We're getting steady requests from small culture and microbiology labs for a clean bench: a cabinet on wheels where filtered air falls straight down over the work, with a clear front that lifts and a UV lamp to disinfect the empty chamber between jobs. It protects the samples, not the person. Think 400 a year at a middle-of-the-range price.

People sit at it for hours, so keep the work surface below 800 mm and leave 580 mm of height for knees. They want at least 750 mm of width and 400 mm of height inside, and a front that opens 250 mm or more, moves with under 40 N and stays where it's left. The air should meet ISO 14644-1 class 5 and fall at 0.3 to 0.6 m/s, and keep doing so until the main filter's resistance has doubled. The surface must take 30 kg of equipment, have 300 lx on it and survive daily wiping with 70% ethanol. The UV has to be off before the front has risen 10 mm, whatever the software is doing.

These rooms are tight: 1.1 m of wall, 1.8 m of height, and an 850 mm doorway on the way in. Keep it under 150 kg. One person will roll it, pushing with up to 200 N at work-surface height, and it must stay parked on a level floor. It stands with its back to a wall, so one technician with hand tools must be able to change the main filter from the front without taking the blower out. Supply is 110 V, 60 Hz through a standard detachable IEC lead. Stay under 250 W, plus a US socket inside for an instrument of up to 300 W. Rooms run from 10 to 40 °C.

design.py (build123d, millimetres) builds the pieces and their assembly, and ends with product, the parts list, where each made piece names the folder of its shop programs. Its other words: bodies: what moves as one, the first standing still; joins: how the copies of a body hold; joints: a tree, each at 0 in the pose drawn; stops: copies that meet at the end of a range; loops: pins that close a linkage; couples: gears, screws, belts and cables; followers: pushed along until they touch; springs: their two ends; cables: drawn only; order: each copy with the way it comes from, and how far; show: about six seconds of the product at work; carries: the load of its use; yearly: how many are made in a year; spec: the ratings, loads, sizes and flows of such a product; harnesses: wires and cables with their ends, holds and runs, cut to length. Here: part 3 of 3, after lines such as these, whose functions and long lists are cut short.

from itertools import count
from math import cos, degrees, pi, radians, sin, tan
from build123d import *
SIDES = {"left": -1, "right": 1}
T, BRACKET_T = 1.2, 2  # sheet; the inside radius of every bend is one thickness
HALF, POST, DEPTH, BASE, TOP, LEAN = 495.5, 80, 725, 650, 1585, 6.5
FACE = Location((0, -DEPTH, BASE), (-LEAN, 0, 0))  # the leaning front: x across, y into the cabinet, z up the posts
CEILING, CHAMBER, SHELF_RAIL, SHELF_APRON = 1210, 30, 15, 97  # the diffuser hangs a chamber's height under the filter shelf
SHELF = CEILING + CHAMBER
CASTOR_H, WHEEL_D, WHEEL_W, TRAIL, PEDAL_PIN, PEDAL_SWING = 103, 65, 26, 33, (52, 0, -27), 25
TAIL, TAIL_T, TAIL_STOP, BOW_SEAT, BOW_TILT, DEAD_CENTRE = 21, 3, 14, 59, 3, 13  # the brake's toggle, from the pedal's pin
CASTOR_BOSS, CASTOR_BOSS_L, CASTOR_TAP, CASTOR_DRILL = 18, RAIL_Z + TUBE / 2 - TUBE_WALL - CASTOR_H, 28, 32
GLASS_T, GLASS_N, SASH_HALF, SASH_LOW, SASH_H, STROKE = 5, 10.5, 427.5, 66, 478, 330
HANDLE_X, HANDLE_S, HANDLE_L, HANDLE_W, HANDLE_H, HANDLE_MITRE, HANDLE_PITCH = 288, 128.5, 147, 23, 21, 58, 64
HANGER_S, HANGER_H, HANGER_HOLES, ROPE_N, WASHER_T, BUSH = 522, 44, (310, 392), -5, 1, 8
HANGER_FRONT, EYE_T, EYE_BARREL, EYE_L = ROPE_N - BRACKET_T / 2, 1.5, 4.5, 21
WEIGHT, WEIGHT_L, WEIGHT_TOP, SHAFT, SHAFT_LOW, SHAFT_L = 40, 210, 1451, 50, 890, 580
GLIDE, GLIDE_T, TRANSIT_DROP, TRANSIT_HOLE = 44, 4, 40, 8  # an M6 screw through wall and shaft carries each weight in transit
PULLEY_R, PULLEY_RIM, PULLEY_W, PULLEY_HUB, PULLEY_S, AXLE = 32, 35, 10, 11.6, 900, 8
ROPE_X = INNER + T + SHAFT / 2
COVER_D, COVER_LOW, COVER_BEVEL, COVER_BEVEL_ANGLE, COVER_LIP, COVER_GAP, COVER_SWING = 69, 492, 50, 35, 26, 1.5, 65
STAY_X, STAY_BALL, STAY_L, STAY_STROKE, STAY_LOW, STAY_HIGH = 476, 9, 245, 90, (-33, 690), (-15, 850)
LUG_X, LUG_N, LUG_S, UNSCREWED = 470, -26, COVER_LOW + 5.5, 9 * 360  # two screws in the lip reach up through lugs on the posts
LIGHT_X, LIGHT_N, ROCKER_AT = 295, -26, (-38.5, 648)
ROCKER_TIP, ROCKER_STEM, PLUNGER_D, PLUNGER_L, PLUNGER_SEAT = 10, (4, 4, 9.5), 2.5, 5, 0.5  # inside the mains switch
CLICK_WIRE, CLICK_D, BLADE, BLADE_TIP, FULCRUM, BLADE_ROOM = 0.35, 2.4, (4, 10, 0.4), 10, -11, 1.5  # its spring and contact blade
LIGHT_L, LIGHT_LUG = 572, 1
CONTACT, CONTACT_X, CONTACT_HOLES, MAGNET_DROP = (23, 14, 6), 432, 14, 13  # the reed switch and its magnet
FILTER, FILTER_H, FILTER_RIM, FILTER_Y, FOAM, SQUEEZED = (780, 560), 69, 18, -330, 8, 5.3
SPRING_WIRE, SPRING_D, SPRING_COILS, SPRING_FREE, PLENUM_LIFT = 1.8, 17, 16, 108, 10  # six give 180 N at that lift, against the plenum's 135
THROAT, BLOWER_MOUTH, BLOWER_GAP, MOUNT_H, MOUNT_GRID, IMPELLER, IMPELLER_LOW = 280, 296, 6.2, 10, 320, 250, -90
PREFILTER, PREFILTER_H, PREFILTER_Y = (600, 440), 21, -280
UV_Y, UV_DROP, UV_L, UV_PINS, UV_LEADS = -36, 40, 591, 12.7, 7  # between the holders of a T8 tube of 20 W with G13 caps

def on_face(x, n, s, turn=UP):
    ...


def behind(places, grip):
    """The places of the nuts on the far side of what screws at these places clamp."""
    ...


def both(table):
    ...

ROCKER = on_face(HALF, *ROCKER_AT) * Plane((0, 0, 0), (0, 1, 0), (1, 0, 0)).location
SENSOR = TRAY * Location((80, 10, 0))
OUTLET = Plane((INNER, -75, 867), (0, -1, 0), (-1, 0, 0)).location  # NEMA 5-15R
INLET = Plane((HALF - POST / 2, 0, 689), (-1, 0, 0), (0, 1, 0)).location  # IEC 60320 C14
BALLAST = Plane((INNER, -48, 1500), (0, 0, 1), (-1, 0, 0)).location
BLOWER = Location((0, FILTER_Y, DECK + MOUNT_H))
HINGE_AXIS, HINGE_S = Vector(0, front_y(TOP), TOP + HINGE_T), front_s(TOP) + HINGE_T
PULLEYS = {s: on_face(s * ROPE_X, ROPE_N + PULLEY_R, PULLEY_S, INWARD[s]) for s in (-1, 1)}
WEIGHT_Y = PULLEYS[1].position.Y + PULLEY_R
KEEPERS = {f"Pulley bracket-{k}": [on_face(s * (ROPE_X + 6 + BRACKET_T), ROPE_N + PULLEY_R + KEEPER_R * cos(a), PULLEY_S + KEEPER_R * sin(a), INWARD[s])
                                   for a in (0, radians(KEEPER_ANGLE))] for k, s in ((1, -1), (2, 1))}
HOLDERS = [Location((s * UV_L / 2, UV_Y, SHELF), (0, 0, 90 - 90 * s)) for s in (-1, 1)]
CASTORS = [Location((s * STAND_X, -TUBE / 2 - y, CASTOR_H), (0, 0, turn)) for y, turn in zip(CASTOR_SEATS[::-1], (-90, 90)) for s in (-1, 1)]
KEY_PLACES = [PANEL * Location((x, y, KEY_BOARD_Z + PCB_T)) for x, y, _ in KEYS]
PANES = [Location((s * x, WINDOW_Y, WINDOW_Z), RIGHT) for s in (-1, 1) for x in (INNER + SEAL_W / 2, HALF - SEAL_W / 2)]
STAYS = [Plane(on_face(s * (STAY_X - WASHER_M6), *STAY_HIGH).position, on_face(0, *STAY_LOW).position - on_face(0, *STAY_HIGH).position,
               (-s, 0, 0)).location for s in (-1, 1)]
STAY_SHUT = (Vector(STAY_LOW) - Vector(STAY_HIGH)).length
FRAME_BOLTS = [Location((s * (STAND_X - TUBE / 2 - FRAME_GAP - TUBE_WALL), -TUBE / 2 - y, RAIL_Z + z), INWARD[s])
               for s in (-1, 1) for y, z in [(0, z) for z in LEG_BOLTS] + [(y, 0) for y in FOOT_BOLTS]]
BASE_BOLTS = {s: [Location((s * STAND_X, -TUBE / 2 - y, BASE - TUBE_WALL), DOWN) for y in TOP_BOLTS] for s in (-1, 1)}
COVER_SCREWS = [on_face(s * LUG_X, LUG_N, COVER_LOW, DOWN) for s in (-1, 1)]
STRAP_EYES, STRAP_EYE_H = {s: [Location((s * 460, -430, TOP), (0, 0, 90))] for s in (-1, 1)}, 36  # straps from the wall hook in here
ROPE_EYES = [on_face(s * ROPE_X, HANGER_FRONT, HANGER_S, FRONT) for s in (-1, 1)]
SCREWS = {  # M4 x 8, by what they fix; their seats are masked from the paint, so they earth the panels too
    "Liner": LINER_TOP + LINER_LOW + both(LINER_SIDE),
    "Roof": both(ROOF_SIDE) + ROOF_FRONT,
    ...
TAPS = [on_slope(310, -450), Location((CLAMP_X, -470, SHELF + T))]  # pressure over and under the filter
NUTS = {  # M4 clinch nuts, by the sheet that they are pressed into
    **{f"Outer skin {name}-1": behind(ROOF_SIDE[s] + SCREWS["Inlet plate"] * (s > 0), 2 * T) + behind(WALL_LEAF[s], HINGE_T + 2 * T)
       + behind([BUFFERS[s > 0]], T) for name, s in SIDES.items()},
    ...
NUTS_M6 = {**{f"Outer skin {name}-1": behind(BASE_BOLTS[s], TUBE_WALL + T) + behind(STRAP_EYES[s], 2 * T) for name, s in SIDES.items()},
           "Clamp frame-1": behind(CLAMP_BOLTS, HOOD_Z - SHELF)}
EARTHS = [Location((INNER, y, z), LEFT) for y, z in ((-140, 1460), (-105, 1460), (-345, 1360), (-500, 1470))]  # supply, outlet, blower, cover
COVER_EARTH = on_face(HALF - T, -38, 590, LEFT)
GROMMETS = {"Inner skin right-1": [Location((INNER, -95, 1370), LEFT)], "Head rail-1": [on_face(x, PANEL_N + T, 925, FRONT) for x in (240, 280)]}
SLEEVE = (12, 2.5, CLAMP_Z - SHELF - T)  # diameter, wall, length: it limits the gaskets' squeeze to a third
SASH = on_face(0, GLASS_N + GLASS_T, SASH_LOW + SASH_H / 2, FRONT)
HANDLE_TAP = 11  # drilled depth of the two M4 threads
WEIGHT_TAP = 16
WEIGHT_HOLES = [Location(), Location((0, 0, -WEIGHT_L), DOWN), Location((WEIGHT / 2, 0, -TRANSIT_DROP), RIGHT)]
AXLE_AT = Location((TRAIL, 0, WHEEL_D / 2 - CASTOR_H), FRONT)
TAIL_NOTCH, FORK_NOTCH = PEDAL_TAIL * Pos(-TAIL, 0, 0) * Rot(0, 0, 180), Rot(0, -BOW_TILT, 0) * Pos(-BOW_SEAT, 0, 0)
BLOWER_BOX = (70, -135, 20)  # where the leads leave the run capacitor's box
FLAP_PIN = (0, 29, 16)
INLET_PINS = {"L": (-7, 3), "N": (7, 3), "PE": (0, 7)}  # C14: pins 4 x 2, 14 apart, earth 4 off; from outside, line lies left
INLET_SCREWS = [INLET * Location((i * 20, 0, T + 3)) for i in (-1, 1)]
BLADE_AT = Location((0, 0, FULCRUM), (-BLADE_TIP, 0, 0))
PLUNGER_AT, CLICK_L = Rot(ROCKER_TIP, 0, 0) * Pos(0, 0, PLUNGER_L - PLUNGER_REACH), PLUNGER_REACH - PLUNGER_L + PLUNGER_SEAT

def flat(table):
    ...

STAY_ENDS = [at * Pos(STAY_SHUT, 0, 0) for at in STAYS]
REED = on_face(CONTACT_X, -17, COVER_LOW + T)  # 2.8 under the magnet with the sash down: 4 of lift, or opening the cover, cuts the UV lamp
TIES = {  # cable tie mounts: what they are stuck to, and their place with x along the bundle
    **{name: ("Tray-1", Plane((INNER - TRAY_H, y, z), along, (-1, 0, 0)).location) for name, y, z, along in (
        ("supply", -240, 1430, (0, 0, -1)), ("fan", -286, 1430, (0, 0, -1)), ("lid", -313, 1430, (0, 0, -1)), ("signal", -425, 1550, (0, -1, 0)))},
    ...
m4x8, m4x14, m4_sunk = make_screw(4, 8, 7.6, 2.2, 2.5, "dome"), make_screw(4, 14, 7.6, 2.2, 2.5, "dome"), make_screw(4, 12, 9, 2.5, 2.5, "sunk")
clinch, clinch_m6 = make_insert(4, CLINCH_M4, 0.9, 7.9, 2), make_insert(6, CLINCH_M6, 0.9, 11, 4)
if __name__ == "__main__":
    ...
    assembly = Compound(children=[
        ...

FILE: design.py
        *(flat(SCREWS) * m4x8),  # Screw
        *(flat(NUTS) * clinch),  # Clinch nut
        *(flat(NUTS_M6) * clinch_m6),  # Large clinch nut
    ])


# ---------------------------------------------------------------- product

def each(name, n, first=1):
    return [f"{name}-{k}" for k in range(first, n + 1)]


def numbered(name, table):
    """The copies of a table of places, as {key: [(copy, place), ...]}."""
    number = count(1)
    return {key: [(f"{name}-{next(number)}", at) for at in places] for key, places in table.items()}


def xyz(place, *offset):
    return tuple((place * Pos(*offset or (0, 0, 0))).position)


def led(x, n, s):
    """A point in the frame of the front."""
    return xyz(on_face(x, n, s))


def way(place, *direction):
    return tuple(Vector(xyz(place, *direction or (0, 0, 1))) - place.position)


def put(copies, source=None, travel=60, **more):
    return {"put": [copies] if isinstance(copies, str) else copies, **({"from": source, "travel": travel} if source else {}), **more}


def fit(copies, places=None, travel=25):
    """Steps that put copies in along their own axes, one step for each direction."""
    steps = {}
    for copy, at in zip(each(copies, len(places)), places) if places else copies:
        steps.setdefault(tuple(round(v, 4) for v in way(at)), []).append(copy)
    return [put(names, source, travel) for source, names in steps.items()]


def group(name, *steps):
    return {"group": name, "steps": list(steps)}


def fitted(host):
    """A sheet with its clinch nuts and studs, as a group."""
    return group(host, put(host), *fit(NUT_COPIES.get(host, []) + NUT_M6_COPIES.get(host, []) + STUD_COPIES.get(host, []), travel=8))


def made(material, finish, *names, **more):
    return {name: {"folder": name.lower().replace(" ", "_"), "material": material, "finish": finish, **more} for name in names}


def bought(unit, material, finish, grams, **more):
    return {"bought": unit, "material": material, "finish": finish, "grams": grams, **more}


def thread(male, d, pitch, z0, z1, x=0):
    return {"male": male, "d": d, "pitch": pitch, "from": [x, 0, z0], "to": [x, 0, z1]}


def hinge(name, on, at, axis, **more):
    return {"name": name, "type": "hinge", "on": on, "moves": name, "at": at, "axis": axis, **more}


def slide(name, on, at, axis, travel, **more):
    return {"name": name, "type": "slide", "on": on, "moves": name, "at": at, "axis": axis, "range": [0, travel], **more}


SCREW_COPIES, NUT_COPIES, NUT_M6_COPIES = numbered("Screw", SCREWS), numbered("Clinch nut", NUTS), numbered("Large clinch nut", NUTS_M6)
STUD_COPIES = numbered("Earth stud", {"Inner skin right-1": behind(EARTHS, 0)}) | numbered("Rope keeper", {k: behind(at, 0) for k, at in KEEPERS.items()})
GROMMET_COPIES = numbered("Grommet", GROMMETS)
TIE = dict(zip(TIES, each("Tie mount", len(TIES))))
TIE_COPIES = {host: [(TIE[name], at) for name, (on, at) in TIES.items() if on == host] for host, _ in TIES.values()}
PAIR = [(1, "left", -1), (2, "right", 1)]
X, Y, Z = (1, 0, 0), (0, 1, 0), (0, 0, 1)
UPWARD, FORWARD, REARWARD = way(FACE), way(FACE, 0, -1, 0), way(FACE, 0, 1, 0)
WHITE = "#e6e6e4 paint"
CASTOR = "swivel stem castor 65 x 26, M12 x 25, 70 kg, front pair with brake, over-centre spring 320 N"
STAY = "gas spring 6/15, stroke 90, length 245, 100 N, ball sockets"
BLOWER_UNIT = "backward-curved centrifugal blower 250 on its plate, 110 V 195 W, two speeds, 750 m3/h at 350 Pa, with run capacitor and thermal protector"
HEPA = "HEPA filter H14, 780 x 560 x 69, mini-pleat, 110 Pa at 0.45 m/s, gasketed on both faces"
PREFILTER_UNIT = "washable prefilter G4, 600 x 440 x 21"
OUTLET_UNIT = "socket outlet NEMA 5-15R with flap, 125 V 15 A"
SWITCH = "lit round rocker switch, hole 20, 110 V lamp, 10 A 250 V, plunger spring 6 N, operating torque 30 N mm"
SWITCH_WORKS = ["Mains rocker-1", "Rocker spring-1", "Rocker plunger-1", "Rocker contact-1"]
KEY = "tactile switch 6 x 6 x 9.5, surface mount, 1.6 N"
BUFFER = "rubber foot 20 x 10, screw hole M4, 9 kg"
HINGE = "die-cast hinge 40 x 40, black, 800 N"

pieces = {
    **made("mild steel S235", WHITE, "Front leg", "Rear leg", "Top rail", "Bottom rail left", "Bottom rail right", "Upright", "Foot rail",
           "Low cross rail", "High cross rail", "Bearer", "Weight shaft", "Stop plate", "Shelf rail", "Panel ledge", "Clamp sleeve"),
    **made("mild steel S235", WHITE, "Castor boss", threads=[thread(False, 12, 1.75, 0, CASTOR_TAP)]),
    **made("steel DC01", WHITE, "Outer skin left", "Outer skin right", "Window lining", "Back panel", "Filter guide", "Hinge pad", "Shaft floor",
           "Shelf", "Head rail", "Service panel", "Roof", "Prefilter pan", "Clamp frame", "Plenum hood", "Plenum end", "Spreader", "Cover",
           "Cover end left", "Cover end right", "Stay bracket", "Stay arm left", "Stay arm right", "Cover lug"),
    **made("galvanised steel DX51D", WHITE, "Inner skin left", "Inner skin right", "Wall duct"),  # powder doesn't reach all of the duct
    **made("steel DC01", "zinc steel", "Hanger", "Pulley bracket", "Tray", "Controller case"),
    **made("stainless steel 304", "stainless steel", "Worktop", "Liner", "Diffuser", "Inlet plate", "Lifting spring"),
    **made("mild steel S235", "zinc steel", "Counterweight", threads=[
        {"male": False, "d": 6, "pitch": 1, "from": xyz(at), "to": xyz(at, 0, 0, 4 - WEIGHT_TAP)} for at in WEIGHT_HOLES]),
    **made("aluminium 6063-T6", "aluminium", "Handle", threads=[
        {"male": False, "d": 4, "pitch": 0.7, "from": [x, 0, 0], "to": [x, HANDLE_TAP - 2, 0]} for x in (-HANDLE_PITCH / 2, HANDLE_PITCH / 2)]),
    **made("soda-lime glass", "clear", "Sash", "Pane"),
    **made("silicone", "#e8e6d2 plastic", "Corner pad", "Window seal", "Handle pad"),
    **made("foam", "black", "Blower gasket", "Friction pad"),
    **made("PVC", "white plastic", "Sash guide"),
    **made("acetal (POM)", "white plastic", "Pulley", "Weight glide"),
    **made("ABS V0", "black plastic", "Bezel"),
    **made("PET", "clear", "Overlay", flexible=True),
    **made("PET", "#a5a2b4 plastic", "Overlay tape", flexible=True),
    **made("FR4", "green", "Key board", "Power board"),
    "Castor head": bought(CASTOR, "zinc steel", "chrome", 90, threads=[thread(True, 12, 1.75, 0, 25)]),
    "Castor fork": bought(CASTOR, "zinc steel", "chrome", 160),
    "Castor hub": bought(CASTOR, "PP", "grey plastic", 45),
    "Castor tyre": bought(CASTOR, "polyurethane", "#c0202c plastic", 45),
    "Castor pedal": bought(CASTOR, "zinc steel", "chrome", 72),
    "Castor spring": bought(CASTOR, "spring steel", "blackened steel", 10),
    "Frame nut": bought("rivet nut M8 x 17 with a small head, as set", "zinc steel", "zinc steel", 5, threads=[thread(False, 8, 1.25, -8.4, -16.4)]),
    "Hole plug": bought("hole plug 25 mm, flat head 30, panel 0.8 to 3.2", "pa66", "black plastic", 2),
    "Tube cap": bought("tube end plug or cap, plug for tube 40 x 40 x 1-2.5", "polyethylene", "white plastic", 9),
    "Prefilter frame": bought(PREFILTER_UNIT, "aluminium", "aluminium", 450),
    "Prefilter pad": bought(PREFILTER_UNIT, "polyester filter fleece", "light grey", 70),
    "HEPA frame": bought(HEPA, "aluminium", "aluminium", 2000),
    "HEPA filter medium": bought(HEPA, "glass-fibre filter paper", "white", 2000),
    "Filter gasket": bought(HEPA, "foam", "black", 50),
    "Blower frame": bought(BLOWER_UNIT, "galvanised steel", "zinc steel", 2400),
    "Blower wheel": bought(BLOWER_UNIT, "galvanised steel", "zinc steel", 1300),
    "Diffuser pillar": bought("male-female hexagon standoff M4 x 30 + 8, 7 across flats, stainless", "stainless steel 303", "stainless steel", 10,
                              threads=[thread(True, 4, 0.7, 0, -8), thread(False, 4, 0.7, CHAMBER, CHAMBER - 8)]),
    "Panel pull": bought("snap-in flush pull 90 x 36, cut-out 84 x 30, panel 1.2", "ABS", "black plastic", 10),
    "Sash wiper": bought("self-adhesive lip seal 12 x 10, 830 long", "rubber EPDM", "grey rubber", 30),
    "Liner shim": bought("plastic washer M4, 4.3 x 12 x 1, wide, nylon", "pa6", "white plastic", 0.1),
    "Blower mount": bought("rubber buffer mount 10 x 10 M4, two studs 10 mm", "zinc steel and rubber", "black", 4,
                           threads=[thread(True, 4, 0.7, 0, -10), thread(True, 4, 0.7, MOUNT_H, MOUNT_H + 10)]),
    "Pressure tap": bought("hose barb fitting M4, hose 3 mm", "brass", "brass", 2, threads=[thread(True, 4, 0.7, 0, -5)]),
    "Eye bolt": bought("eye bolt M6, 75 kg, steel C15E, zinc-plated", "forged steel C15E", "zinc steel", 45, threads=[thread(True, 6, 1, -13, 0)]),
    "Glide washer": bought("wide washer M6, ISO 7093, 6.4 x 18 x 1.6", "zinc steel", "zinc steel", 2.8),
    "Pulley axle": bought("shoulder screw 8 x 12, M6, ISO 7379, 12.9", "alloy steel 12.9", "blackened steel", 12, threads=[thread(True, 6, 1, 0, -11)]),
    "Sash buffer": bought(BUFFER, "rubber", "black rubber", 2.8),
    "Buffer washer": bought(BUFFER, "zinc steel", "zinc steel", 0.6),
    "Rope eye": bought("swaged eye terminal for 2 mm wire rope, hole 4.3", "stainless steel 304", "stainless steel", 2),
    "Glass washer": bought("plastic washer M4, 4.3 x 12 x 1, wide, nylon", "pa6", "white plastic", 0.1),
    "Glass bush": bought("round spacer M4 x 5, bore 4.3, outside 8, nylon", "pa6", "white plastic", 0.2),
    "Cover bumper": bought("self-adhesive rubber bumper 10 x 1.5", "rubber", "grey rubber", 0.2),
    "Hinge wall leaf": bought(HINGE, "zinc", "black paint", 20),
    "Hinge cover leaf": bought(HINGE, "zinc", "black paint", 20),
    "Gas stay tube": bought(STAY, "mild steel S235", "black paint", 66),
    "Gas stay rod": bought(STAY, "steel C35", "chrome", 34),
    "Gas stay tube stud": bought(STAY, "zinc steel", "zinc steel", 6, threads=[thread(True, 6, 1, 0, -10)]),
    "Gas stay rod stud": bought(STAY, "zinc steel", "zinc steel", 6, threads=[thread(True, 6, 1, 0, -10, STAY_L)]),
    "Display": bought("colour LCD module 3.2 inch, SPI, 5 V 0.4 W", "glass", "black", 35),
    "Key switch": bought(KEY, "pa6", "black plastic", 0.25),
    "Key button": bought(KEY, "pom", "grey plastic", 0.1),
    "Case spacer": bought("round spacer M3 x 15, bore 3.2, outside 6, nylon", "pa6", "white plastic", 0.3),
    "Mains switch": bought(SWITCH, "pa6", "black plastic", 4.6),
    "Mains rocker": bought(SWITCH, "pc", "red plastic", 1.6),
    "Rocker spring": bought(SWITCH, "spring steel", "zinc steel", 0.06),
    "Rocker plunger": bought(SWITCH, "pa66", "white plastic", 0.03),
    "Rocker contact": bought(SWITCH, "brass", "brass", 0.14),
    "Work light": bought("LED batten lamp 110 V 10 W, 900 lm, class II", "PC", "white plastic", 180),
    "Reed switch": bought("reed switch 23 x 14 x 6, normally open, 10 W 0.5 A, closes 5 mm from its magnet and opens by 7, self-adhesive", "pa6", "white plastic", 4),
    "Magnet": bought("actuator magnet in a housing 23 x 14 x 6, two screw holes", "pa6", "white plastic", 4),
    "Pressure sensor": bought("differential pressure sensor 500 Pa, 5 V", "pbt", "black plastic", 25),
    "Ballast": bought("electronic ballast 110 V 20 W, class II", "PC V0", "white plastic", 110),
    "Lamp holder": bought("lamp holder G13 with leads, 250 V 2 A", "PC", "white plastic", 12),
    "UV lamp": bought("germicidal UV lamp T8 G13, 20 W, 254 nm", "quartz glass", "#9fe6ff clear", 90),
    "Outlet": bought(OUTLET_UNIT, "PC V0", "white plastic", 110),
    "Outlet flap": bought(OUTLET_UNIT, "PC", "white plastic", 18),
    "Mains inlet": bought("IEC appliance inlet C14, 10 A, with fuse, screwed, 4.8 mm tabs, fitted with T 7 A", "pa6", "black plastic", 18),
    "Weld stud": bought("weld stud M4 x 12, ISO 13918 PT, steel 4.8, copper plated", "mild steel S235", "copper plated steel", 1,
                        threads=[thread(True, 4, 0.7, 2, 12)]),
    "Tie mount": bought("self-adhesive cable tie mount 20 x 20", "pa66", "white plastic", 1),
    "Grommet": bought("push-in rubber grommet, hole 16, bore 12", "rubber", "black rubber", 1.4, flexible=True),
    **{name: {"bought": size, "finish": "stainless steel" if size[:3] in ("ISO", "TAP") else "zinc steel"} for name, size in {
        "Frame bolt": "ISO4762 M8x20", "Base bolt": "ISO4762 M6x12", "Clamp bolt": "ISO4762 M6x100", "Sash screw": "ISO7380 M4x14",
        "Glide screw": "ISO4762 M6x16", "Cover screw": "ISO7380 M4x10", "Magnet screw": "TAPPING 2.9x9.5", "Rope keeper": "STUD M4x12",
        "Screw": "ISO7380 M4x8", "Hinge screw": "ISO10642 M4x12", "Inlet screw": "ISO10642 M3x10", "Board screw": "ISO7045 M3x6",
        "Rope screw": "ISO7380 M4x6", "Case screw": "TAPPING 2.9x25", "Blower nut": "ISO10511 M4", "Lock nut": "ISO7040 M6",
        "Inlet nut": "ISO4032 M3", "Stud nut": "ISO10511 M4", "Light nut": "ISO10511 M4", "Stay nut": "ISO4032 M6", "Stay washer": "ISO7089 M6",
        "Standoff": "STANDOFF M3x10", "Earth stud": "STUD M4x12", "Clinch nut": "CLINCH M4", "Large clinch nut": "CLINCH M6"}.items()},
}


def names(pairs):
    return [copy for copy, _ in pairs]


bodies = {
    "cabinet": [],
    "sash": ["Sash-1", "Magnet-1", *each("Magnet screw", 2), *each("Handle", 2), *each("Handle pad", 2), *each("Corner pad", 2), *each("Hanger", 2), *each("Sash screw", 8),
             *each("Glass washer", 12), *each("Glass bush", 8), *each("Rope eye", 2), *each("Rope screw", 2), *names(NUT_COPIES["Hanger-1"] + NUT_COPIES["Hanger-2"])],
    "cover": ["Cover-1", "Cover end left-1", "Cover end right-1", "Stay arm left-1", "Stay arm right-1", "Bezel-1", "Overlay-1", "Overlay tape-1", "Key board-1",
              "Display-1", "Controller case-1", "Mains switch-1", "Work light-1", "Reed switch-1", "Weld stud-1", "Stud nut-5", *each("Light nut", 2),
              *each("Hinge cover leaf", 2), *each("Cover bumper", 2), *each("Hinge screw", 8, 5), *each("Gas stay tube stud", 2),
              *each("Stay washer", 2), *each("Stay nut", 2), *each("Key switch", 5), *each("Case spacer", 6),
              *each("Case screw", 6), *names(NUT_COPIES["Stay arm left-1"] + NUT_COPIES["Stay arm right-1"] + SCREW_COPIES["Work light"]
                                             + NUT_COPIES["Cover-1"] + TIE_COPIES["Cover-1"])],
    "rocker": ["Mains rocker-1", "Rocker spring-1"], "plunger": ["Rocker plunger-1"], "contact": ["Rocker contact-1"],
    "blower": ["Blower wheel-1"], "flap": ["Outlet flap-1"], "prefilter": ["Prefilter frame-1", "Prefilter pad-1"],
    **{f"{name} {body}": [f"{piece}-{k}" for piece in parts] for k, name, _ in PAIR for body, parts in (
        ("cover screw", ["Cover screw"]), ("pulley", ["Pulley"]), ("stay", ["Gas stay tube"]), ("rod", ["Gas stay rod"]), ("brake", ["Castor pedal"]))},
    **{f"{name} weight": [f"Counterweight-{k}", f"Eye bolt-{k}", f"Glide screw-{k}", f"Glide washer-{k}", f"Weight glide-{k}", f"Weight glide-{k + 2}"] for k, name, _ in PAIR},
    **{f"{body} {k}": [f"{piece}-{k}" for piece in parts] for k in (1, 2, 3, 4) for body, parts in (
        ("swivel", ["Castor fork"] + ["Castor spring"] * (k < 3)), ("wheel", ["Castor hub", "Castor tyre"]))},
    **{f"key {k}": [f"Key button-{k}"] for k in range(1, 6)},
}


def cover_screws(turned_back):
    return {f"{name} cover screw": turned_back for name in SIDES}


joints = [
    slide("sash", "cabinet", xyz(SASH), UPWARD, STROKE, holds_by=["Friction pad-1", "Sash-1"]),
    # Open, the gas stays give 19.7 N m against the cover's 14; shut, they lie near dead centre and give 0.9 against its 4.9
    # Their gas holds the cover on its stops, not friction between rod and tube
    hinge("cover", "cabinet", tuple(HINGE_AXIS), (-1, 0, 0), range=[0, COVER_SWING], holds_by=["Gas stay rod-1", "Gas stay tube-1"],
          after=cover_screws(UNSCREWED)),
    *[{"name": name, "type": "screw", "on": "cover", "moves": name, "at": xyz(at), "axis": way(at), "pitch": 0.7, "range": [0, 15 * 360], "comes_out": True}
      for name, at in zip(cover_screws(0), COVER_SCREWS)],
    hinge("blower", "cabinet", xyz(BLOWER, 0, 0, IMPELLER_LOW + 15), Z),  # its frame gives a little on the rubber mounts
    hinge("rocker", "cover", xyz(ROCKER), way(ROCKER, -1, 0, 0), range=[0, 2 * ROCKER_TIP]),
    slide("plunger", "rocker", xyz(ROCKER * PLUNGER_AT), way(ROCKER * PLUNGER_AT), 0.7),
    hinge("contact", "cover", xyz(ROCKER * BLADE_AT), way(ROCKER, 1, 0, 0), range=[0, 2 * BLADE_TIP]),
    hinge("flap", "cabinet", xyz(OUTLET, *FLAP_PIN), way(OUTLET, -1, 0, 0), range=[0, 100], holds_by="hand"),
    slide("prefilter", "cabinet", (0, PREFILTER_Y, TOP), Z, 40, loose=True),
    *[joint for k, name, s in PAIR for joint in (
        slide(f"{name} weight", "cabinet", (s * ROPE_X, WEIGHT_Y, WEIGHT_TOP), (0, 0, -1), STROKE),
        hinge(f"{name} pulley", "cabinet", xyz(PULLEYS[s]), (-1, 0, 0)),
        hinge(f"{name} stay", "cover", xyz(STAYS[k - 1], 0, 0, STAY_BALL), X),  # both ends are ball sockets
        slide(f"{name} rod", f"{name} stay", xyz(STAY_ENDS[k - 1], 0, 0, STAY_BALL), way(STAYS[k - 1], 1, 0, 0), STAY_L - STAY_SHUT))],
    *[joint for k, at in enumerate(CASTORS, 1) for joint in (
        hinge(f"swivel {k}", "cabinet", xyz(at), Z), hinge(f"wheel {k}", f"swivel {k}", xyz(at * AXLE_AT), X))],
    *[hinge(f"{name} brake", f"swivel {k}", xyz(CASTORS[k - 1], *PEDAL_PIN), (-1, 0, 0), range=[0, PEDAL_SWING],
            holds_by=[f"Castor pedal-{k}", f"Castor fork-{k}"]) for k, name, _ in PAIR],
    *[slide(f"key {k}", "cover", xyz(at), REARWARD, 0.25) for k, at in enumerate(KEY_PLACES, 1)],
]


def joined(kind, host, *copies):
    return [[copy, host, kind] for copy in copies]


joins = [  # tubes and seams are MIG or TIG welded, lapped flanges spot welded; glue is silicone or adhesive tape
    *[join for k, name, _ in PAIR for join in (
        *joined("weld", f"Top rail-{k}", f"Front leg-{k}", f"Rear leg-{k}"), *joined("weld", f"Bottom rail {name}-1", f"Front leg-{k}", f"Rear leg-{k}"),
        *joined("weld", f"Upright-{k}", "Low cross rail-1", "High cross rail-1"), *joined("weld", f"Foot rail-{k}", *each("Low cross rail", 2)),
        *joined("crimp", f"Rear leg-{k}", *each("Frame nut", 4 * k - 2, 4 * k - 3)),
        *joined("crimp", f"Bottom rail {name}-1", *each("Frame nut", 4 * k, 4 * k - 1)),
        *joined("weld", f"Bottom rail {name}-1", f"Castor boss-{k}", f"Castor boss-{k + 2}"), [f"Tube cap-{k}", f"Upright-{k}", "press"],
        *joined("snap", f"Upright-{k}", *each("Hole plug", 4 * k - 2, 4 * k - 3)), *joined("snap", f"Foot rail-{k}", *each("Hole plug", 4 * k, 4 * k - 1)),
        *joined("weld", f"Outer skin {name}-1", f"Inner skin {name}-1", f"Stay bracket-{k}", f"Stop plate-{k}", f"Cover lug-{k}", f"Wall duct-{k}",
                *each("Window lining", 2 * k, 2 * k - 1)),
        *joined("weld", f"Inner skin {name}-1", f"Weight shaft-{k}", f"Wall duct-{k}", "Shelf-1", "Back panel-1", "Head rail-1", *each("Bearer", 3),
                *each("Shelf rail", 2), *each("Window lining", 2 * k, 2 * k - 1)),
        [f"Shaft floor-{k}", f"Weight shaft-{k}", "weld"], [f"Panel pull-{k}", "Service panel-1", "snap"],
        *joined("glue", f"Sash guide-{k}", f"Inner skin {name}-1", f"Friction pad-{k}"), [f"Cover bumper-{k}", f"Cover end {name}-1", "glue"],
        [f"Corner pad-{k}", "Sash-1", "glue"], *joined("weld", "Cover-1", f"Cover end {name}-1", f"Stay arm {name}-1"),
        *joined("weld", f"Plenum end-{k}", "Plenum hood-1", "Clamp frame-1", "Spreader-1"))],
    *joined("weld", "Shelf-1", "Panel ledge-1", *each("Shelf rail", 2), *each("Filter guide", 2), *each("Clamp sleeve", 6)),
    *[join for k in range(16) for join in joined("glue", f"Window seal-{k + 1}", f"Pane-{k // 4 + 1}", f"Window lining-{k // 8 * 2 + 1 + (k % 4 in (0, 3))}")],
    *joined("glue", "Worktop-1", *each("Bearer", 3)), *joined("weld", "Plenum hood-1", "Clamp frame-1", "Spreader-1"), ["Prefilter pan-1", "Roof-1", "weld"],
    ["Blower gasket-1", "Plenum hood-1", "glue"], ["Sash wiper-1", "Shelf-1", "glue"], ["Overlay-1", "Overlay tape-1", "glue"],
    *joined("glue", "Bezel-1", "Overlay tape-1", "Cover-1"),
    ["Reed switch-1", "Cover-1", "glue"], ["Weld stud-1", "Cover end right-1", "weld"], ["Mains switch-1", "Cover end right-1", "snap"],
    *joined("solder", "Key board-1", "Display-1", *each("Key switch", 5)), *joined("press", "Tray-1", *each("Standoff", 5)),
    *[[copy, host, kind] for table, kind in ((NUT_COPIES, "press"), (NUT_M6_COPIES, "press"), (STUD_COPIES, "press"), (GROMMET_COPIES, "snap"), (TIE_COPIES, "glue"))
      for host, pairs in table.items() for copy in names(pairs)],
]


def side_frame(k, name, s):
    return group(f"{name} frame", put(f"Bottom rail {name}-1"), put([f"Castor boss-{k}", f"Castor boss-{k + 2}"], (0, 0, -1)),
                 put([f"Front leg-{k}", f"Rear leg-{k}"], Z), put(f"Top rail-{k}", Z), put(each("Frame nut", 4 * k, 4 * k - 3), (-s, 0, 0), 25))


def wall(k, name, s):
    outer, inner, inward = f"Outer skin {name}-1", f"Inner skin {name}-1", (-s, 0, 0)
    return [fitted(outer), fitted(inner), group(f"{name} shaft", put(f"Weight shaft-{k}"), put(f"Shaft floor-{k}", (0, 0, -1))),
            group(f"{name} lining", put("@" + inner), put(f"@{name} shaft", (s, 0, 0)), put(f"Wall duct-{k}", (s, 0, 0))),
            group(f"{name} wall", put("@" + outer), put([f"Stay bracket-{k}", f"Cover lug-{k}"], FORWARD),
                  put(f"Stop plate-{k}", path=[(0, 20, 0), (-90 * s, 0, 0)]),
                  put(f"Window lining-{2 * k}", inward, 90), put(f"Window lining-{2 * k - 1}", inward, 90), put(f"@{name} lining", path=[(0, 0, -60), (-90 * s, 0, 0)]))]


def glazing(k):
    at = PANES[k - 1]
    return [group(f"pane {k}", put(f"Pane-{k}"), *[put(f"Window seal-{4 * k - 3 + i}", way(at * Rot(0, 0, 90 * i), 0, -1, 0), 20) for i in range(4)]),
            put(f"@pane {k}", (1 if k in (1, 4) else -1, 0, 0), 30)]


def sash_gear(k, name, s):
    """Weight and pulley go into the wall from above."""
    outward, inward = (s, 0, 0), (-s, 0, 0)
    return [group(f"{name} weight", put(f"Counterweight-{k}"), put(f"Weight glide-{k}", Z), put(f"Eye bolt-{k}", Z, 20),
                  *[put(copy, (0, 0, -1)) for copy in (f"Weight glide-{k + 2}", f"Glide washer-{k}", f"Glide screw-{k}")]), put(f"@{name} weight", Z, 370),
            fitted(f"Pulley bracket-{k}"),
            group(f"{name} pulley", put(f"@Pulley bracket-{k}"), put(f"Pulley-{k}", inward), put(f"Pulley axle-{k}", inward), put(f"Lock nut-{k}", outward, 15)),
            put(f"@{name} pulley", path=[(0, 47, 0), (0, 0, 100)])]


def stay(k, name, s):
    cover = {copy: way(FACE, 0, -250, 0) for copy in bodies["cover"] + SWITCH_WORKS + each("Key button", 5)
             if not copy.startswith(("Hinge", "Gas", "Stay w", "Stay n"))}
    return [put(copies, path=[(across * s, 0, 0), way(FACE, 0, 0, -70), way(FACE, 0, -120, 0)], aside=cover) for copies, across in (
        ([f"Stay washer-{k}", f"Stay washer-{k + 2}"], -3), ([f"Gas stay {part}-{k}" for part in ("tube stud", "tube", "rod", "rod stud")], -12),
        ([f"Stay nut-{k}", f"Stay nut-{k + 2}"], 7))]


def overhead(copies, rise=130, **more):
    """In at the front of the work zone, and up to its ceiling."""
    return put(copies, path=[(0, 0, -rise), (0, -DEPTH, 0)], **more)


def screws(*keys):
    return fit([pair for key in keys for pair in SCREW_COPIES[key]], travel=50)


def ties(host):
    return fit(TIE_COPIES[host], travel=30)


PLENUM = ["Clamp frame-1", "Plenum hood-1", "Spreader-1", *each("Plenum end", 2), "Blower gasket-1", *each("Blower mount", 4), "Pressure tap-1", "Blower frame-1",
          "Blower wheel-1", *each("Blower nut", 4), *names(NUT_COPIES["Plenum hood-1"] + NUT_M6_COPIES["Clamp frame-1"] + TIE_COPIES["Plenum hood-1"])]
order = [  # the stand's bolts, castor stems, eye bolts, glide screws, stay nuts and the screws on the sash take thread-locking compound
    group("cross frame", put("Low cross rail-1"), put(each("Upright", 2), Z), put("High cross rail-1", Y), put(each("Foot rail", 2), Z),
          put("Low cross rail-2", (0, -1, 0)), put(each("Tube cap", 2), Z)),
    put("@cross frame"), *[step for k, name, s in PAIR for step in (side_frame(k, name, s), put(f"@{name} frame", (s, 0, 0)))],
    *[put(each(piece, k + 1, k), way(FRAME_BOLTS[k]), 70) for piece in ("Frame bolt", "Hole plug") for k in (1, 3, 5, 7)],
    *[put([f"Castor {part}-{k}" for part in ("head", "fork", "hub", "tyre", "pedal", "spring")[:6 if k < 3 else 4]], (0, 0, -1), 40) for k in (1, 2, 3, 4)],

    *wall(*PAIR[0]), *wall(*PAIR[1]), fitted("Shelf-1"), fitted("Head rail-1"),
    group("shelf", put("@Shelf-1"), put(each("Shelf rail", 2), (0, 0, -1)), put("Panel ledge-1", FORWARD), put(each("Clamp sleeve", 6), Z),
          put(each("Filter guide", 2), Z)),
    group("shell", put("@left wall"), put(each("Bearer", 3), X), put("@shelf", X), put("Back panel-1", Y), put("@Head rail-1", X), put("@right wall", X)),
    put("@shell", Z), *fit("Base bolt", both(BASE_BOLTS), 60),
    *[step for k in (1, 2, 3, 4) for step in glazing(k)],
    fitted("Worktop-1"), put("@Worktop-1", path=[(0, 0, 70), (0, -760, 0)]),
    put(each("Lamp holder", 2), (0, 0, -1)), *screws("Lamp holder"), put("Liner-1", Y), put(each("Liner shim", 6), Y), *screws("Liner"),
    *fit([pair for pairs in GROMMET_COPIES.values() for pair in pairs]),
    put("Ballast-1", (-1, 0, 0)), *screws("Ballast"), put("Pressure tap-2", Z), *ties("Back panel-1"), *ties("Inner skin right-1"),

    fitted("Plenum hood-1"), fitted("Clamp frame-1"),
    group("plenum", put("@Plenum hood-1"), put("Spreader-1", (0, 0, -1)), put("@Clamp frame-1", (0, 0, -1)), put(each("Plenum end", 2), Z, 130),
          put("Blower gasket-1", Z), put(each("Blower mount", 4), Z), put("Pressure tap-1", way(TAPS[0])), *ties("Plenum hood-1"),
          put(["Blower frame-1", "Blower wheel-1"], Z, 120), put(each("Blower nut", 4), Z, 15)),
    put(each("Lifting spring", 6), Z, 85), put("@plenum", path=[(0, 0, SPRING_FREE - SLEEVE[2] + 1), (0, -660, 0)]),
    put(["HEPA frame-1", "HEPA filter medium-1", *each("Filter gasket", 2)], path=[(0, 0, 3), (0, -640, 0)],
        aside={copy: (0, 0, PLENUM_LIFT) for copy in PLENUM}),
    overhead(each("Clamp bolt", 6), 220),
    fitted("Tray-1"),
    group("tray", put("@Tray-1"), put(each("Standoff", 5), X), put("Power board-1", (-1, 0, 0)), put(each("Board screw", 5), (-1, 0, 0)),
          put("Pressure sensor-1", (-1, 0, 0)), *screws("Pressure sensor"), *ties("Tray-1")),
    put("@tray", (-1, 0, 0)), *screws("Tray"), put(each("Stud nut", 4), (-1, 0, 0), 30),
    put(["Outlet-1", "Outlet flap-1"], (-1, 0, 0)), *screws("Outlet"),
    group("inlet", put("Inlet plate-1"), put("Mains inlet-1", Y), *fit("Inlet screw", INLET_SCREWS), put(each("Inlet nut", 2), (0, -1, 0))),
    put("@inlet", Y), *screws("Inlet plate"),
    overhead(each("Diffuser pillar", 8)), overhead("Diffuser-1"), overhead(names(SCREW_COPIES["Diffuser"])),
    overhead("UV lamp-1", turn={"at": (0, UV_Y, SHELF - UV_DROP), "axis": X, "angle": 90}),

    *[group(f"guide {k}", put(f"Sash guide-{k}"), put(f"Friction pad-{k}", (-s, 0, 0))) for k, _, s in PAIR],
    fitted("Hanger-1"), fitted("Hanger-2"),
    group("sash", put("Sash-1"), put(each("Corner pad", 2), way(FACE, 0, 0, -1)), put(each("Glass bush", 8), FORWARD),
          put(each("Handle pad", 2) + each("Glass washer", 12, 9), FORWARD), put(each("Handle", 2), FORWARD), put("@Hanger-1", FORWARD),
          put("@Hanger-2", FORWARD), put(["Magnet-1", *each("Rope eye", 2)], FORWARD), put(each("Rope screw", 2) + each("Magnet screw", 2), FORWARD),
          put(each("Glass washer", 8), REARWARD), put(each("Sash screw", 8), REARWARD),
          *[put(f"@guide {k}", (s, 0, 0)) for k, _, s in PAIR]),  # the guides go in on the glass, so that its edge never meets their pads
    put("@sash", UPWARD, 900), put("Sash wiper-1", way(FACE, 0, 0, -1), 30),
    *sash_gear(*PAIR[0]), *sash_gear(*PAIR[1]), *screws("Pulley bracket"),
    *[put([f"Sash buffer-{k}", f"Buffer washer-{k}"], FORWARD) for k in (1, 2)], *screws("Sash buffer"),
    group("panel", put("Service panel-1"), put(each("Panel pull", 2), FORWARD)), put("@panel", FORWARD, 100), *screws("Service panel"),
    group("roof", put("Roof-1"), put("Prefilter pan-1", (0, 0, -1))), put("@roof", Z), *screws("Roof"),
    put(each("Eye bolt", 4, 3), Z),

    group("keys", put("Key board-1"), put("Display-1", FORWARD), *[put([f"Key switch-{k}", f"Key button-{k}"], FORWARD) for k in range(1, 6)]),
    fitted("Stay arm left-1"), fitted("Stay arm right-1"), fitted("Cover-1"),
    group("cover", put("@Cover-1"), put("@Stay arm left-1", Y, 200), put("@Stay arm right-1", Y, 200),
          put("Cover end left-1", (-1, 0, 0)), put("Cover end right-1", X), put("Weld stud-1", (-1, 0, 0)),
          put(each("Cover bumper", 2), REARWARD), put("Bezel-1", FORWARD), put("Overlay tape-1", FORWARD), put("Overlay-1", FORWARD),
          put("@keys", REARWARD), put(each("Case spacer", 6), REARWARD), put("Controller case-1", REARWARD), put(each("Case screw", 6), REARWARD),
          put(["Mains switch-1", *SWITCH_WORKS], X), put(["Work light-1", "Reed switch-1"], UPWARD), *screws("Work light"),
          put(each("Light nut", 2), UPWARD, 25), *ties("Cover-1"), put("Stud nut-5", (-1, 0, 0))),
    put("@cover", FORWARD, 220), *stay(*PAIR[0]), *stay(*PAIR[1]), put(each("Hinge pad", 2), Z),
    *[put([f"Hinge wall leaf-{k}", f"Hinge cover leaf-{k}"], Z) for k in (1, 2)], put(each("Hinge screw", 8), Z, 20),
    *fit("Cover screw", COVER_SCREWS),
    put(["Prefilter frame-1", "Prefilter pad-1"], Z),
]


def rope(name, s):
    """From its eye on the hanger up the post, over the pulley and down to the weight."""
    rim = [on_face(s * ROPE_X, ROPE_N + PULLEY_R * (1 - cos(a)), PULLEY_S + PULLEY_R * sin(a)) for a in (0, pi / 4, pi / 2, 3 * pi / 4)]
    return {"d": 2, "finish": "stainless steel", "through": [
        ["sash", xyz(ROPE_EYES[s > 0], 0, EYE_L - 2, EYE_BARREL / 2 + 0.1), UPWARD],
        *[["cabinet", xyz(at), way(at * Rot(-45 * k, 0, 0))] for k, at in enumerate(rim)],
        ["cabinet", (s * ROPE_X, WEIGHT_Y, PULLEYS[s].position.Z), (0, 0, -1)],
        [f"{name} weight", (s * ROPE_X, WEIGHT_Y, WEIGHT_TOP + GLIDE_T + 28), (0, 0, -1)]]}  # this end is a crimped loop in the eye bolt


def end(on, by, place, out, row=None, **more):
    """A harness end at a place, with its directions in that place's axes."""
    return {"on": on, "by": by, "at": xyz(place), "out": way(place, *out), **({"row": way(place, *row)} if row else {}), **more}


def socket(board, ref):
    return {"board": f"{board} board-1", "ref": ref}


def earth(k, out):
    return end(f"Earth stud-{k}", "ring M4", EARTHS[k - 1], out, Z)


def harness(name, after, bundle, ends, runs, holds={}, **lines):
    used = [key for run in runs for key in (run["via"] if isinstance(run, dict) else run) if key in TIES]
    tied = {key: {"tie": TIE[key], "at": xyz(TIES[key][1], 0, 0, 4.6 + bundle / 2), "along": way(TIES[key][1], *X)} for key in used}
    return {"name": name, "after": after, "ends": ends, "holds": {**tied, **holds}, "runs": runs, **lines}


def sleeved(*via):
    return {"via": list(via), "cover": "sleeve"}


LIVE, NEUTRAL, EARTH, SWITCHED = (f"AWG18 {colour}" for colour in ("black", "white", "green-yellow", "red"))
CONTROL = dict(zip(["+5V", "GND", "FAN", "SPEED", "LIGHT", "UV", "OUTLET", "SASH", "PRESSURE"],
                   ["red", "black", "brown", "orange", "yellow", "violet", "grey", "white", "blue"]))
TRAY_FIXED = SCREW_COPIES["Tray"][0][0]

harnesses = [  # all spade receptacles are fully insulated and latch on their tabs
    harness("Mains", TRAY_FIXED, 8, {
        "inlet": end("Mains inlet-1", "spade 4.8", INLET * Pos(0, 4, T - 25), (0, 0, -1),
                     pins={pin: xyz(INLET, *at, T - 25) for pin, at in INLET_PINS.items()}),
        "outlet": end("Outlet-1", "screw", OUTLET * Pos(0, 0, -22), (0, 0, -1), X, pitch=12),
        "ballast": end("Ballast-1", "spring", BALLAST * Pos(-56, 12, 18), (-1, 0, 0), Y, pitch=4),
        "mains": socket("Power", "J1"), "uv": socket("Power", "J2"), "earth": earth(1, (-1, 0, 0)), "outlet earth": earth(2, (-1, 0, 0))},
        [["mains", 51, "supply"], ["uv", 53, "supply"], ["supply", 95, (400, -225, 1390), "wall rear"], ["wall rear", 95, "earth"], ["wall rear", 125, "outlet earth"],
         ["wall rear", 195, (385, -110, 1400), (392, -65, 1410), "ballast"],
         sleeved("wall rear", 575, (388, -125, 1375), (398, -97, 1370), (425, -95, 1370), (458, -85, 1330), (462, -55, 1100), "fork"),
         ["fork", 125, (470, -70, 885), "outlet"], sleeved("fork", 295, (465, -40, 860), (464, -58, 735), "inlet")],
        {"fork": {"at": (462, -50, 950), "along": (0, 0, -1)}},
        wires=[["L", "inlet.L", "mains.1", LIVE, 6.5], ["N", "inlet.N", "mains.2", NEUTRAL, 6.5], ["PE", "inlet.PE", "earth.1", EARTH],
               ["L_OUTLET", "mains.4", "outlet.3", SWITCHED, 4.5], ["N", "mains.3", "outlet.1", NEUTRAL, 4.5], ["PE", "outlet earth.1", "outlet.2", EARTH],
               ["N", "uv.1", "ballast.1", NEUTRAL, 0.3], ["L_UV", "uv.2", "ballast.2", SWITCHED, 0.3]]),
    harness("Blower", TRAY_FIXED, 6, {
        "motor": end("Blower frame-1", "lead", BLOWER * Pos(*BLOWER_BOX), X, Y, pitch=3),
        "board": socket("Power", "J3"), "earth": earth(3, Y)},
        [sleeved("motor", 160, (135, -430, 1480), "deck inner"), sleeved("deck inner", 185, (255, -345, 1445), "deck outer"),
         ["deck outer", 135, (375, -287, 1382), "fan", 51, "board"], ["deck outer", 135, (385, -300, 1372), "earth"]],
        wires=[["N", "motor.1", "board.1", NEUTRAL, 1.8], ["L_HIGH", "motor.2", "board.2", LIVE, 1.8], ["L_LOW", "motor.3", "board.3", SWITCHED, 1.2],
               ["PE", "motor.4", "earth.1", EARTH]]),
    harness("UV lamp", TIE["back left"], 4.5, {
        "ballast": end("Ballast-1", "spring", BALLAST * Pos(-56, -10, 18), (-1, 0, 0), Y, pitch=4),
        **{side: end(f"Lamp holder-{k}", "lead", HOLDERS[k - 1] * Pos(UV_LEADS, 0, 8), Z, Y, pitch=3) for k, side, _ in PAIR}},
        [["ballast", 135, (392, -25, 1380), "back right"], ["back right", 140, (305, -28, 1315), "right"],
         ["back right", 310, "back middle", 300, "back left", 145, (-295, -28, 1315), "left"]],
        wires=[[f"FILAMENT_{k}", f"ballast.{k}", pin, "AWG20 blue 600 V", 0.4] for k, pin in enumerate(("left.1", "left.2", "right.1", "right.2"), 1)]),
    harness("Sensor", TRAY_FIXED, 2, {
        "sensor": end("Pressure sensor-1", "lead", SENSOR * Pos(0, 8, 16), Z, X, pitch=1.5), "board": socket("Power", "J6")},
        [["sensor", 110, (362, -365, 1525), "board"]],
        wires=[[net, f"sensor.{k}", f"board.{k}", f"AWG26 {CONTROL[net]}", 0.01] for k, net in enumerate(("+5V", "GND", "PRESSURE"), 1)]),
    *[harness(f"{name} hose", TRAY_FIXED if k == 1 else "Pressure tap-2", 5, {
        "port": end("Pressure sensor-1", "fitting", SENSOR * Pos(x, -25, 9), (0, -1, 0), after=TRAY_FIXED),
        "tap": end(f"Pressure tap-{k}", "fitting", TAPS[k - 1] * Pos(0, 0, 11), Z)},
        [["port", length, *points, "tap"]], cables=[{"kind": "silicone hose 5x3", "d": 5, "from": "port", "to": "tap"}])
      for k, name, x, length, points in ((1, "Plenum", -10, 135, [(365, -415, 1432)]), (2, "Clean side", 10, 250, [(392, -425, 1410), (403, -470, 1335)]))],

    harness("Cover mains", TRAY_FIXED, 6.5, {
        "board": socket("Power", "J4"), "earth": earth(4, (-1, 0, 0)),
        "switch": end("Mains switch-1", "spade 4.8", ROCKER * Pos(0, 0, -15), (0, 0, -1), Y, pitch=5.5),
        "light": end("Work light-1", "lead", on_face(LIGHT_L / 2, LIGHT_N, COVER_LOW + 17), X, Y, pitch=3),
        "cover earth": end("Weld stud-1", "ring M4", COVER_EARTH * Pos(0, 0, 1), X, Z)},
        [["board", 51, "lid", 180, (402, -345, 1388), "wall front", 175, (405, -525, 1410), "wall top"], ["wall front", 115, (408, -495, 1420), "earth"],
         sleeved("wall top", 345, (385, -540, 1555), (310, -545, 1562), led(280, 45, 925), led(280, 15, 925), led(305, -20, 925), "hinge right"),
         sleeved("hinge right", 110, led(412, -48, 905), "cover top"), sleeved("cover top", 155, "cover middle"),
         sleeved("cover middle", 125, led(430, -45, 652), "switch"), ["cover middle", 160, led(430, -55, 630), led(480, -42, 622), "cover earth"],
         sleeved("cover middle", 120, "cover low"), sleeved("cover low", 165, led(365, -38, 525), "light")],
        wires=[["L", "board.4", "switch.1", LIVE, 6.5], ["L_ON", "switch.2", "board.3", SWITCHED, 6.5], ["N", "board.2", "switch.3", NEUTRAL, 0.1],
               ["N", "switch.3", "light.2", NEUTRAL, 0.1], ["L_LIGHT", "board.1", "light.1", "AWG18 orange", 0.1], ["PE", "earth.1", "cover earth.1", EARTH]]),
    harness("Control", TRAY_FIXED, 4.5, {"board": socket("Power", "J5"), "keys board": socket("Key", "J1")},
            [["board", 160, (355, -330, 1553), "signal"],
             sleeved("signal", 395, (350, -495, 1550), (260, -535, 1552), led(240, 50, 925), led(240, 15, 925), led(215, -20, 925), "hinge left"),
             sleeved("hinge left", 115, led(113, -48, 905), "keys top"), sleeved("keys top", 175, led(190, -58, 815), "keys"),
             ["keys", 115, led(258, -32, 745), led(262, -22, 720), "keys board"]],
            wires=[[net, f"board.{k}", f"keys board.{k}", f"AWG26 {colour}", 0.2] for k, (net, colour) in enumerate(CONTROL.items(), 1)]),
    harness("Sash switch", TIE["reed"], 2, {"switch": end("Reed switch-1", "lead", REED * Pos(-CONTACT[0] / 2, 0, 3), (-1, 0, 0), Y, pitch=1.5), "board": socket("Key", "J2")},
            [["switch", 195, led(385, -20, 515), led(320, -45, 575), "reed", 110, led(292, -32, 665), led(288, -28, 690), "board"]],
            wires=[[net, f"switch.{k}", f"board.{k}", f"AWG26 {CONTROL[net]}", 0.05] for k, net in enumerate(("+5V", "SASH"), 1)]),
]


def sash_to(lift):
    return {"sash": lift, **{f"{name} pulley": degrees(lift / PULLEY_R) for name in SIDES}}


def act(name, joint, start, stop, grip, at, by, curve, hold="Outer skin left-1"):
    return {"act": name, "joint": joint, "from": start, "to": stop, "grip": grip, "at": at, "hold": hold, "by": by, "curve": curve, "source": "worked"}


PADS = [[pad, "Sash-1"] for pad in each("Friction pad", 2)]
GRIP = led(HANDLE_X, GLASS_N - HANDLE_H + 3, HANDLE_S)
spec = {
    # The watts leave out the 4 A that the outlet's own fuse passes; what is wetted is wiped with ethanol
    "size": [2 * HALF, None, TOP + STRAP_EYE_H], "grams": 125000, "volts": 110, "watts": 220, "meets": ["ethanol"], "range_c": [10, 40],
    "wetted": ["Worktop-1", "Liner-1", "Inner skin left-1", "Inner skin right-1", "Sash-1", "Pane-1", "Pane-3"],
    "flows": [{"of": "air", "in": (60, PREFILTER_Y, TOP - 4), "out": (0, FILTER_Y, CEILING - 60)}],
    "loads": [{"on": "Worktop-1", "newtons": 300}, {"joint": "sash", "newtons": 100}, {"joint": "cover", "newtons": 100}],
    "acts": [
        act("switch on", "rocker", 0, 2 * ROCKER_TIP, "Mains rocker-1", xyz(ROCKER, 0, 5.5, 3.8),
            ["Rocker spring-1", ["Rocker plunger-1", "Rocker contact-1"], "grease"], [[0, 4.6], [9, 3.2], [ROCKER_TIP, -0.4], [2 * ROCKER_TIP, -1.9]]),
        act("key press", "key 1", 0, 0.25, "Key button-1", xyz(KEY_PLACES[0], 0, 0, 9.5), ["click dome inside the bought switch", "membrane"],
            [[0, 1.5], [0.15, 4], [0.2, 3.5], [0.25, 5.5]]),
        act("sash", "sash", 0, STROKE, "Handle-2", GRIP, PADS, [[0, 26], [5, 20], [STROKE - 2, 20], [STROKE, 35]]),
        act("sash down", "sash", STROKE, 0, "Handle-2", GRIP, PADS, [[STROKE, 26], [STROKE - 5, 20], [2, 20], [0, 35]]),
        act("lift the outlet's flap", "flap", 0, 100, "Outlet flap-1", xyz(OUTLET, 20, -40, 21), ["weight"], [[0, 0.05], [50, 0.1], [100, 0.1]]),
        act("lift out the prefilter", "prefilter", 0, 40, "Prefilter frame-1", (0, PREFILTER_Y, TOP - 4), ["weight"], [[0, 5.1], [40, 5.1]]),
        act("door", "cover", 0, COVER_SWING, "Cover-1", led(0, -25, COVER_LOW), [*each("Gas stay rod", 2), "gas pressure in the stays"],
            [[0, 9], [5, 4], [10, 0], [20, -8], [45, -15], [COVER_SWING, -13]]),
        act("release a castor's brake", "left brake", 0, PEDAL_SWING, "Castor pedal-1", xyz(CASTORS[0] * Pos(*PEDAL_PIN), 37, 0, -48),
            ["Castor spring-1"], [[0, 41], [2, 44], [8, 31], [DEAD_CENTRE, 5], [20, -29], [PEDAL_SWING, -37]])],
}

product = {
    "name": "Vertical laminar flow clean bench", "yearly": 400, "pieces": pieces, "bodies": bodies, "joins": joins, "joints": joints, "order": order,
    "stops": [{"joint": "sash", "at": 0, "between": ["Corner pad-1", "Worktop-1"]}, {"joint": "sash", "at": STROKE, "between": ["Hanger-1", "Sash buffer-1"]},
              {"joint": "cover", "at": 0, "between": ["Cover bumper-1", "Outer skin left-1"]},
              {"joint": "cover", "at": COVER_SWING, "between": ["Stay arm left-1", "Stop plate-1"]},
              *[{"joint": "rocker", "at": at, "between": ["Mains rocker-1", "Mains switch-1"]} for at in (0, 2 * ROCKER_TIP)],
              *[{"joint": f"{name} brake", "at": at, "between": [f"Castor pedal-{k}", f"Castor {part}-{k}"]}
                for k, name, _ in PAIR for at, part in ((0, "tyre"), (PEDAL_SWING, "fork"))]],
    "followers": [{"joint": "plunger", "between": ["Rocker plunger-1", "Rocker contact-1"], "toward": -1},
                  {"joint": "contact", "between": ["Rocker contact-1", "Rocker plunger-1"], "toward": 1}],  # it tips once the plunger is past the knife edge
    "springs": [{"copy": "Rocker spring-1", "from": ["plunger", xyz(ROCKER * PLUNGER_AT)], "to": ["rocker", xyz(ROCKER * PLUNGER_AT, 0, 0, CLICK_L)]},
                *[{"copy": f"Castor spring-{k}", "from": [f"swivel {k}", xyz(CASTORS[k - 1] * Pos(*PEDAL_PIN) * FORK_NOTCH)],
                   "to": [f"{name} brake", xyz(CASTORS[k - 1] * Pos(*PEDAL_PIN) * TAIL_NOTCH)]} for k, name, _ in PAIR]],
    "loops": [{"between": [f"{name} rod", "cabinet"], "at": xyz(STAY_ENDS[k - 1], 0, 0, STAY_BALL), "axis": X} for k, name, _ in PAIR],
    "couples": [{"follows": f"{name} weight", "drive": "sash", "ratio": 1, "cable": True} for name in SIDES],
    "cables": [rope(name, s) for _, name, s in PAIR], "harnesses": harnesses, "spec": spec,
    "carries": [{"on": ["Worktop-1"], "newtons": 300}],
    "show": [{"light": True, "seconds": 0.5}, {"move": sash_to(220), "seconds": 1.2}, {"move": {"blower": 1440}, "seconds": 1, "steady": True},
             {"move": sash_to(0), "seconds": 1}, {"move": cover_screws(UNSCREWED), "seconds": 0.5}, {"move": {"cover": COVER_SWING}, "seconds": 1},
             {"move": {"cover": 0}, "seconds": 1}, {"move": cover_screws(0), "seconds": 0.5}],
}
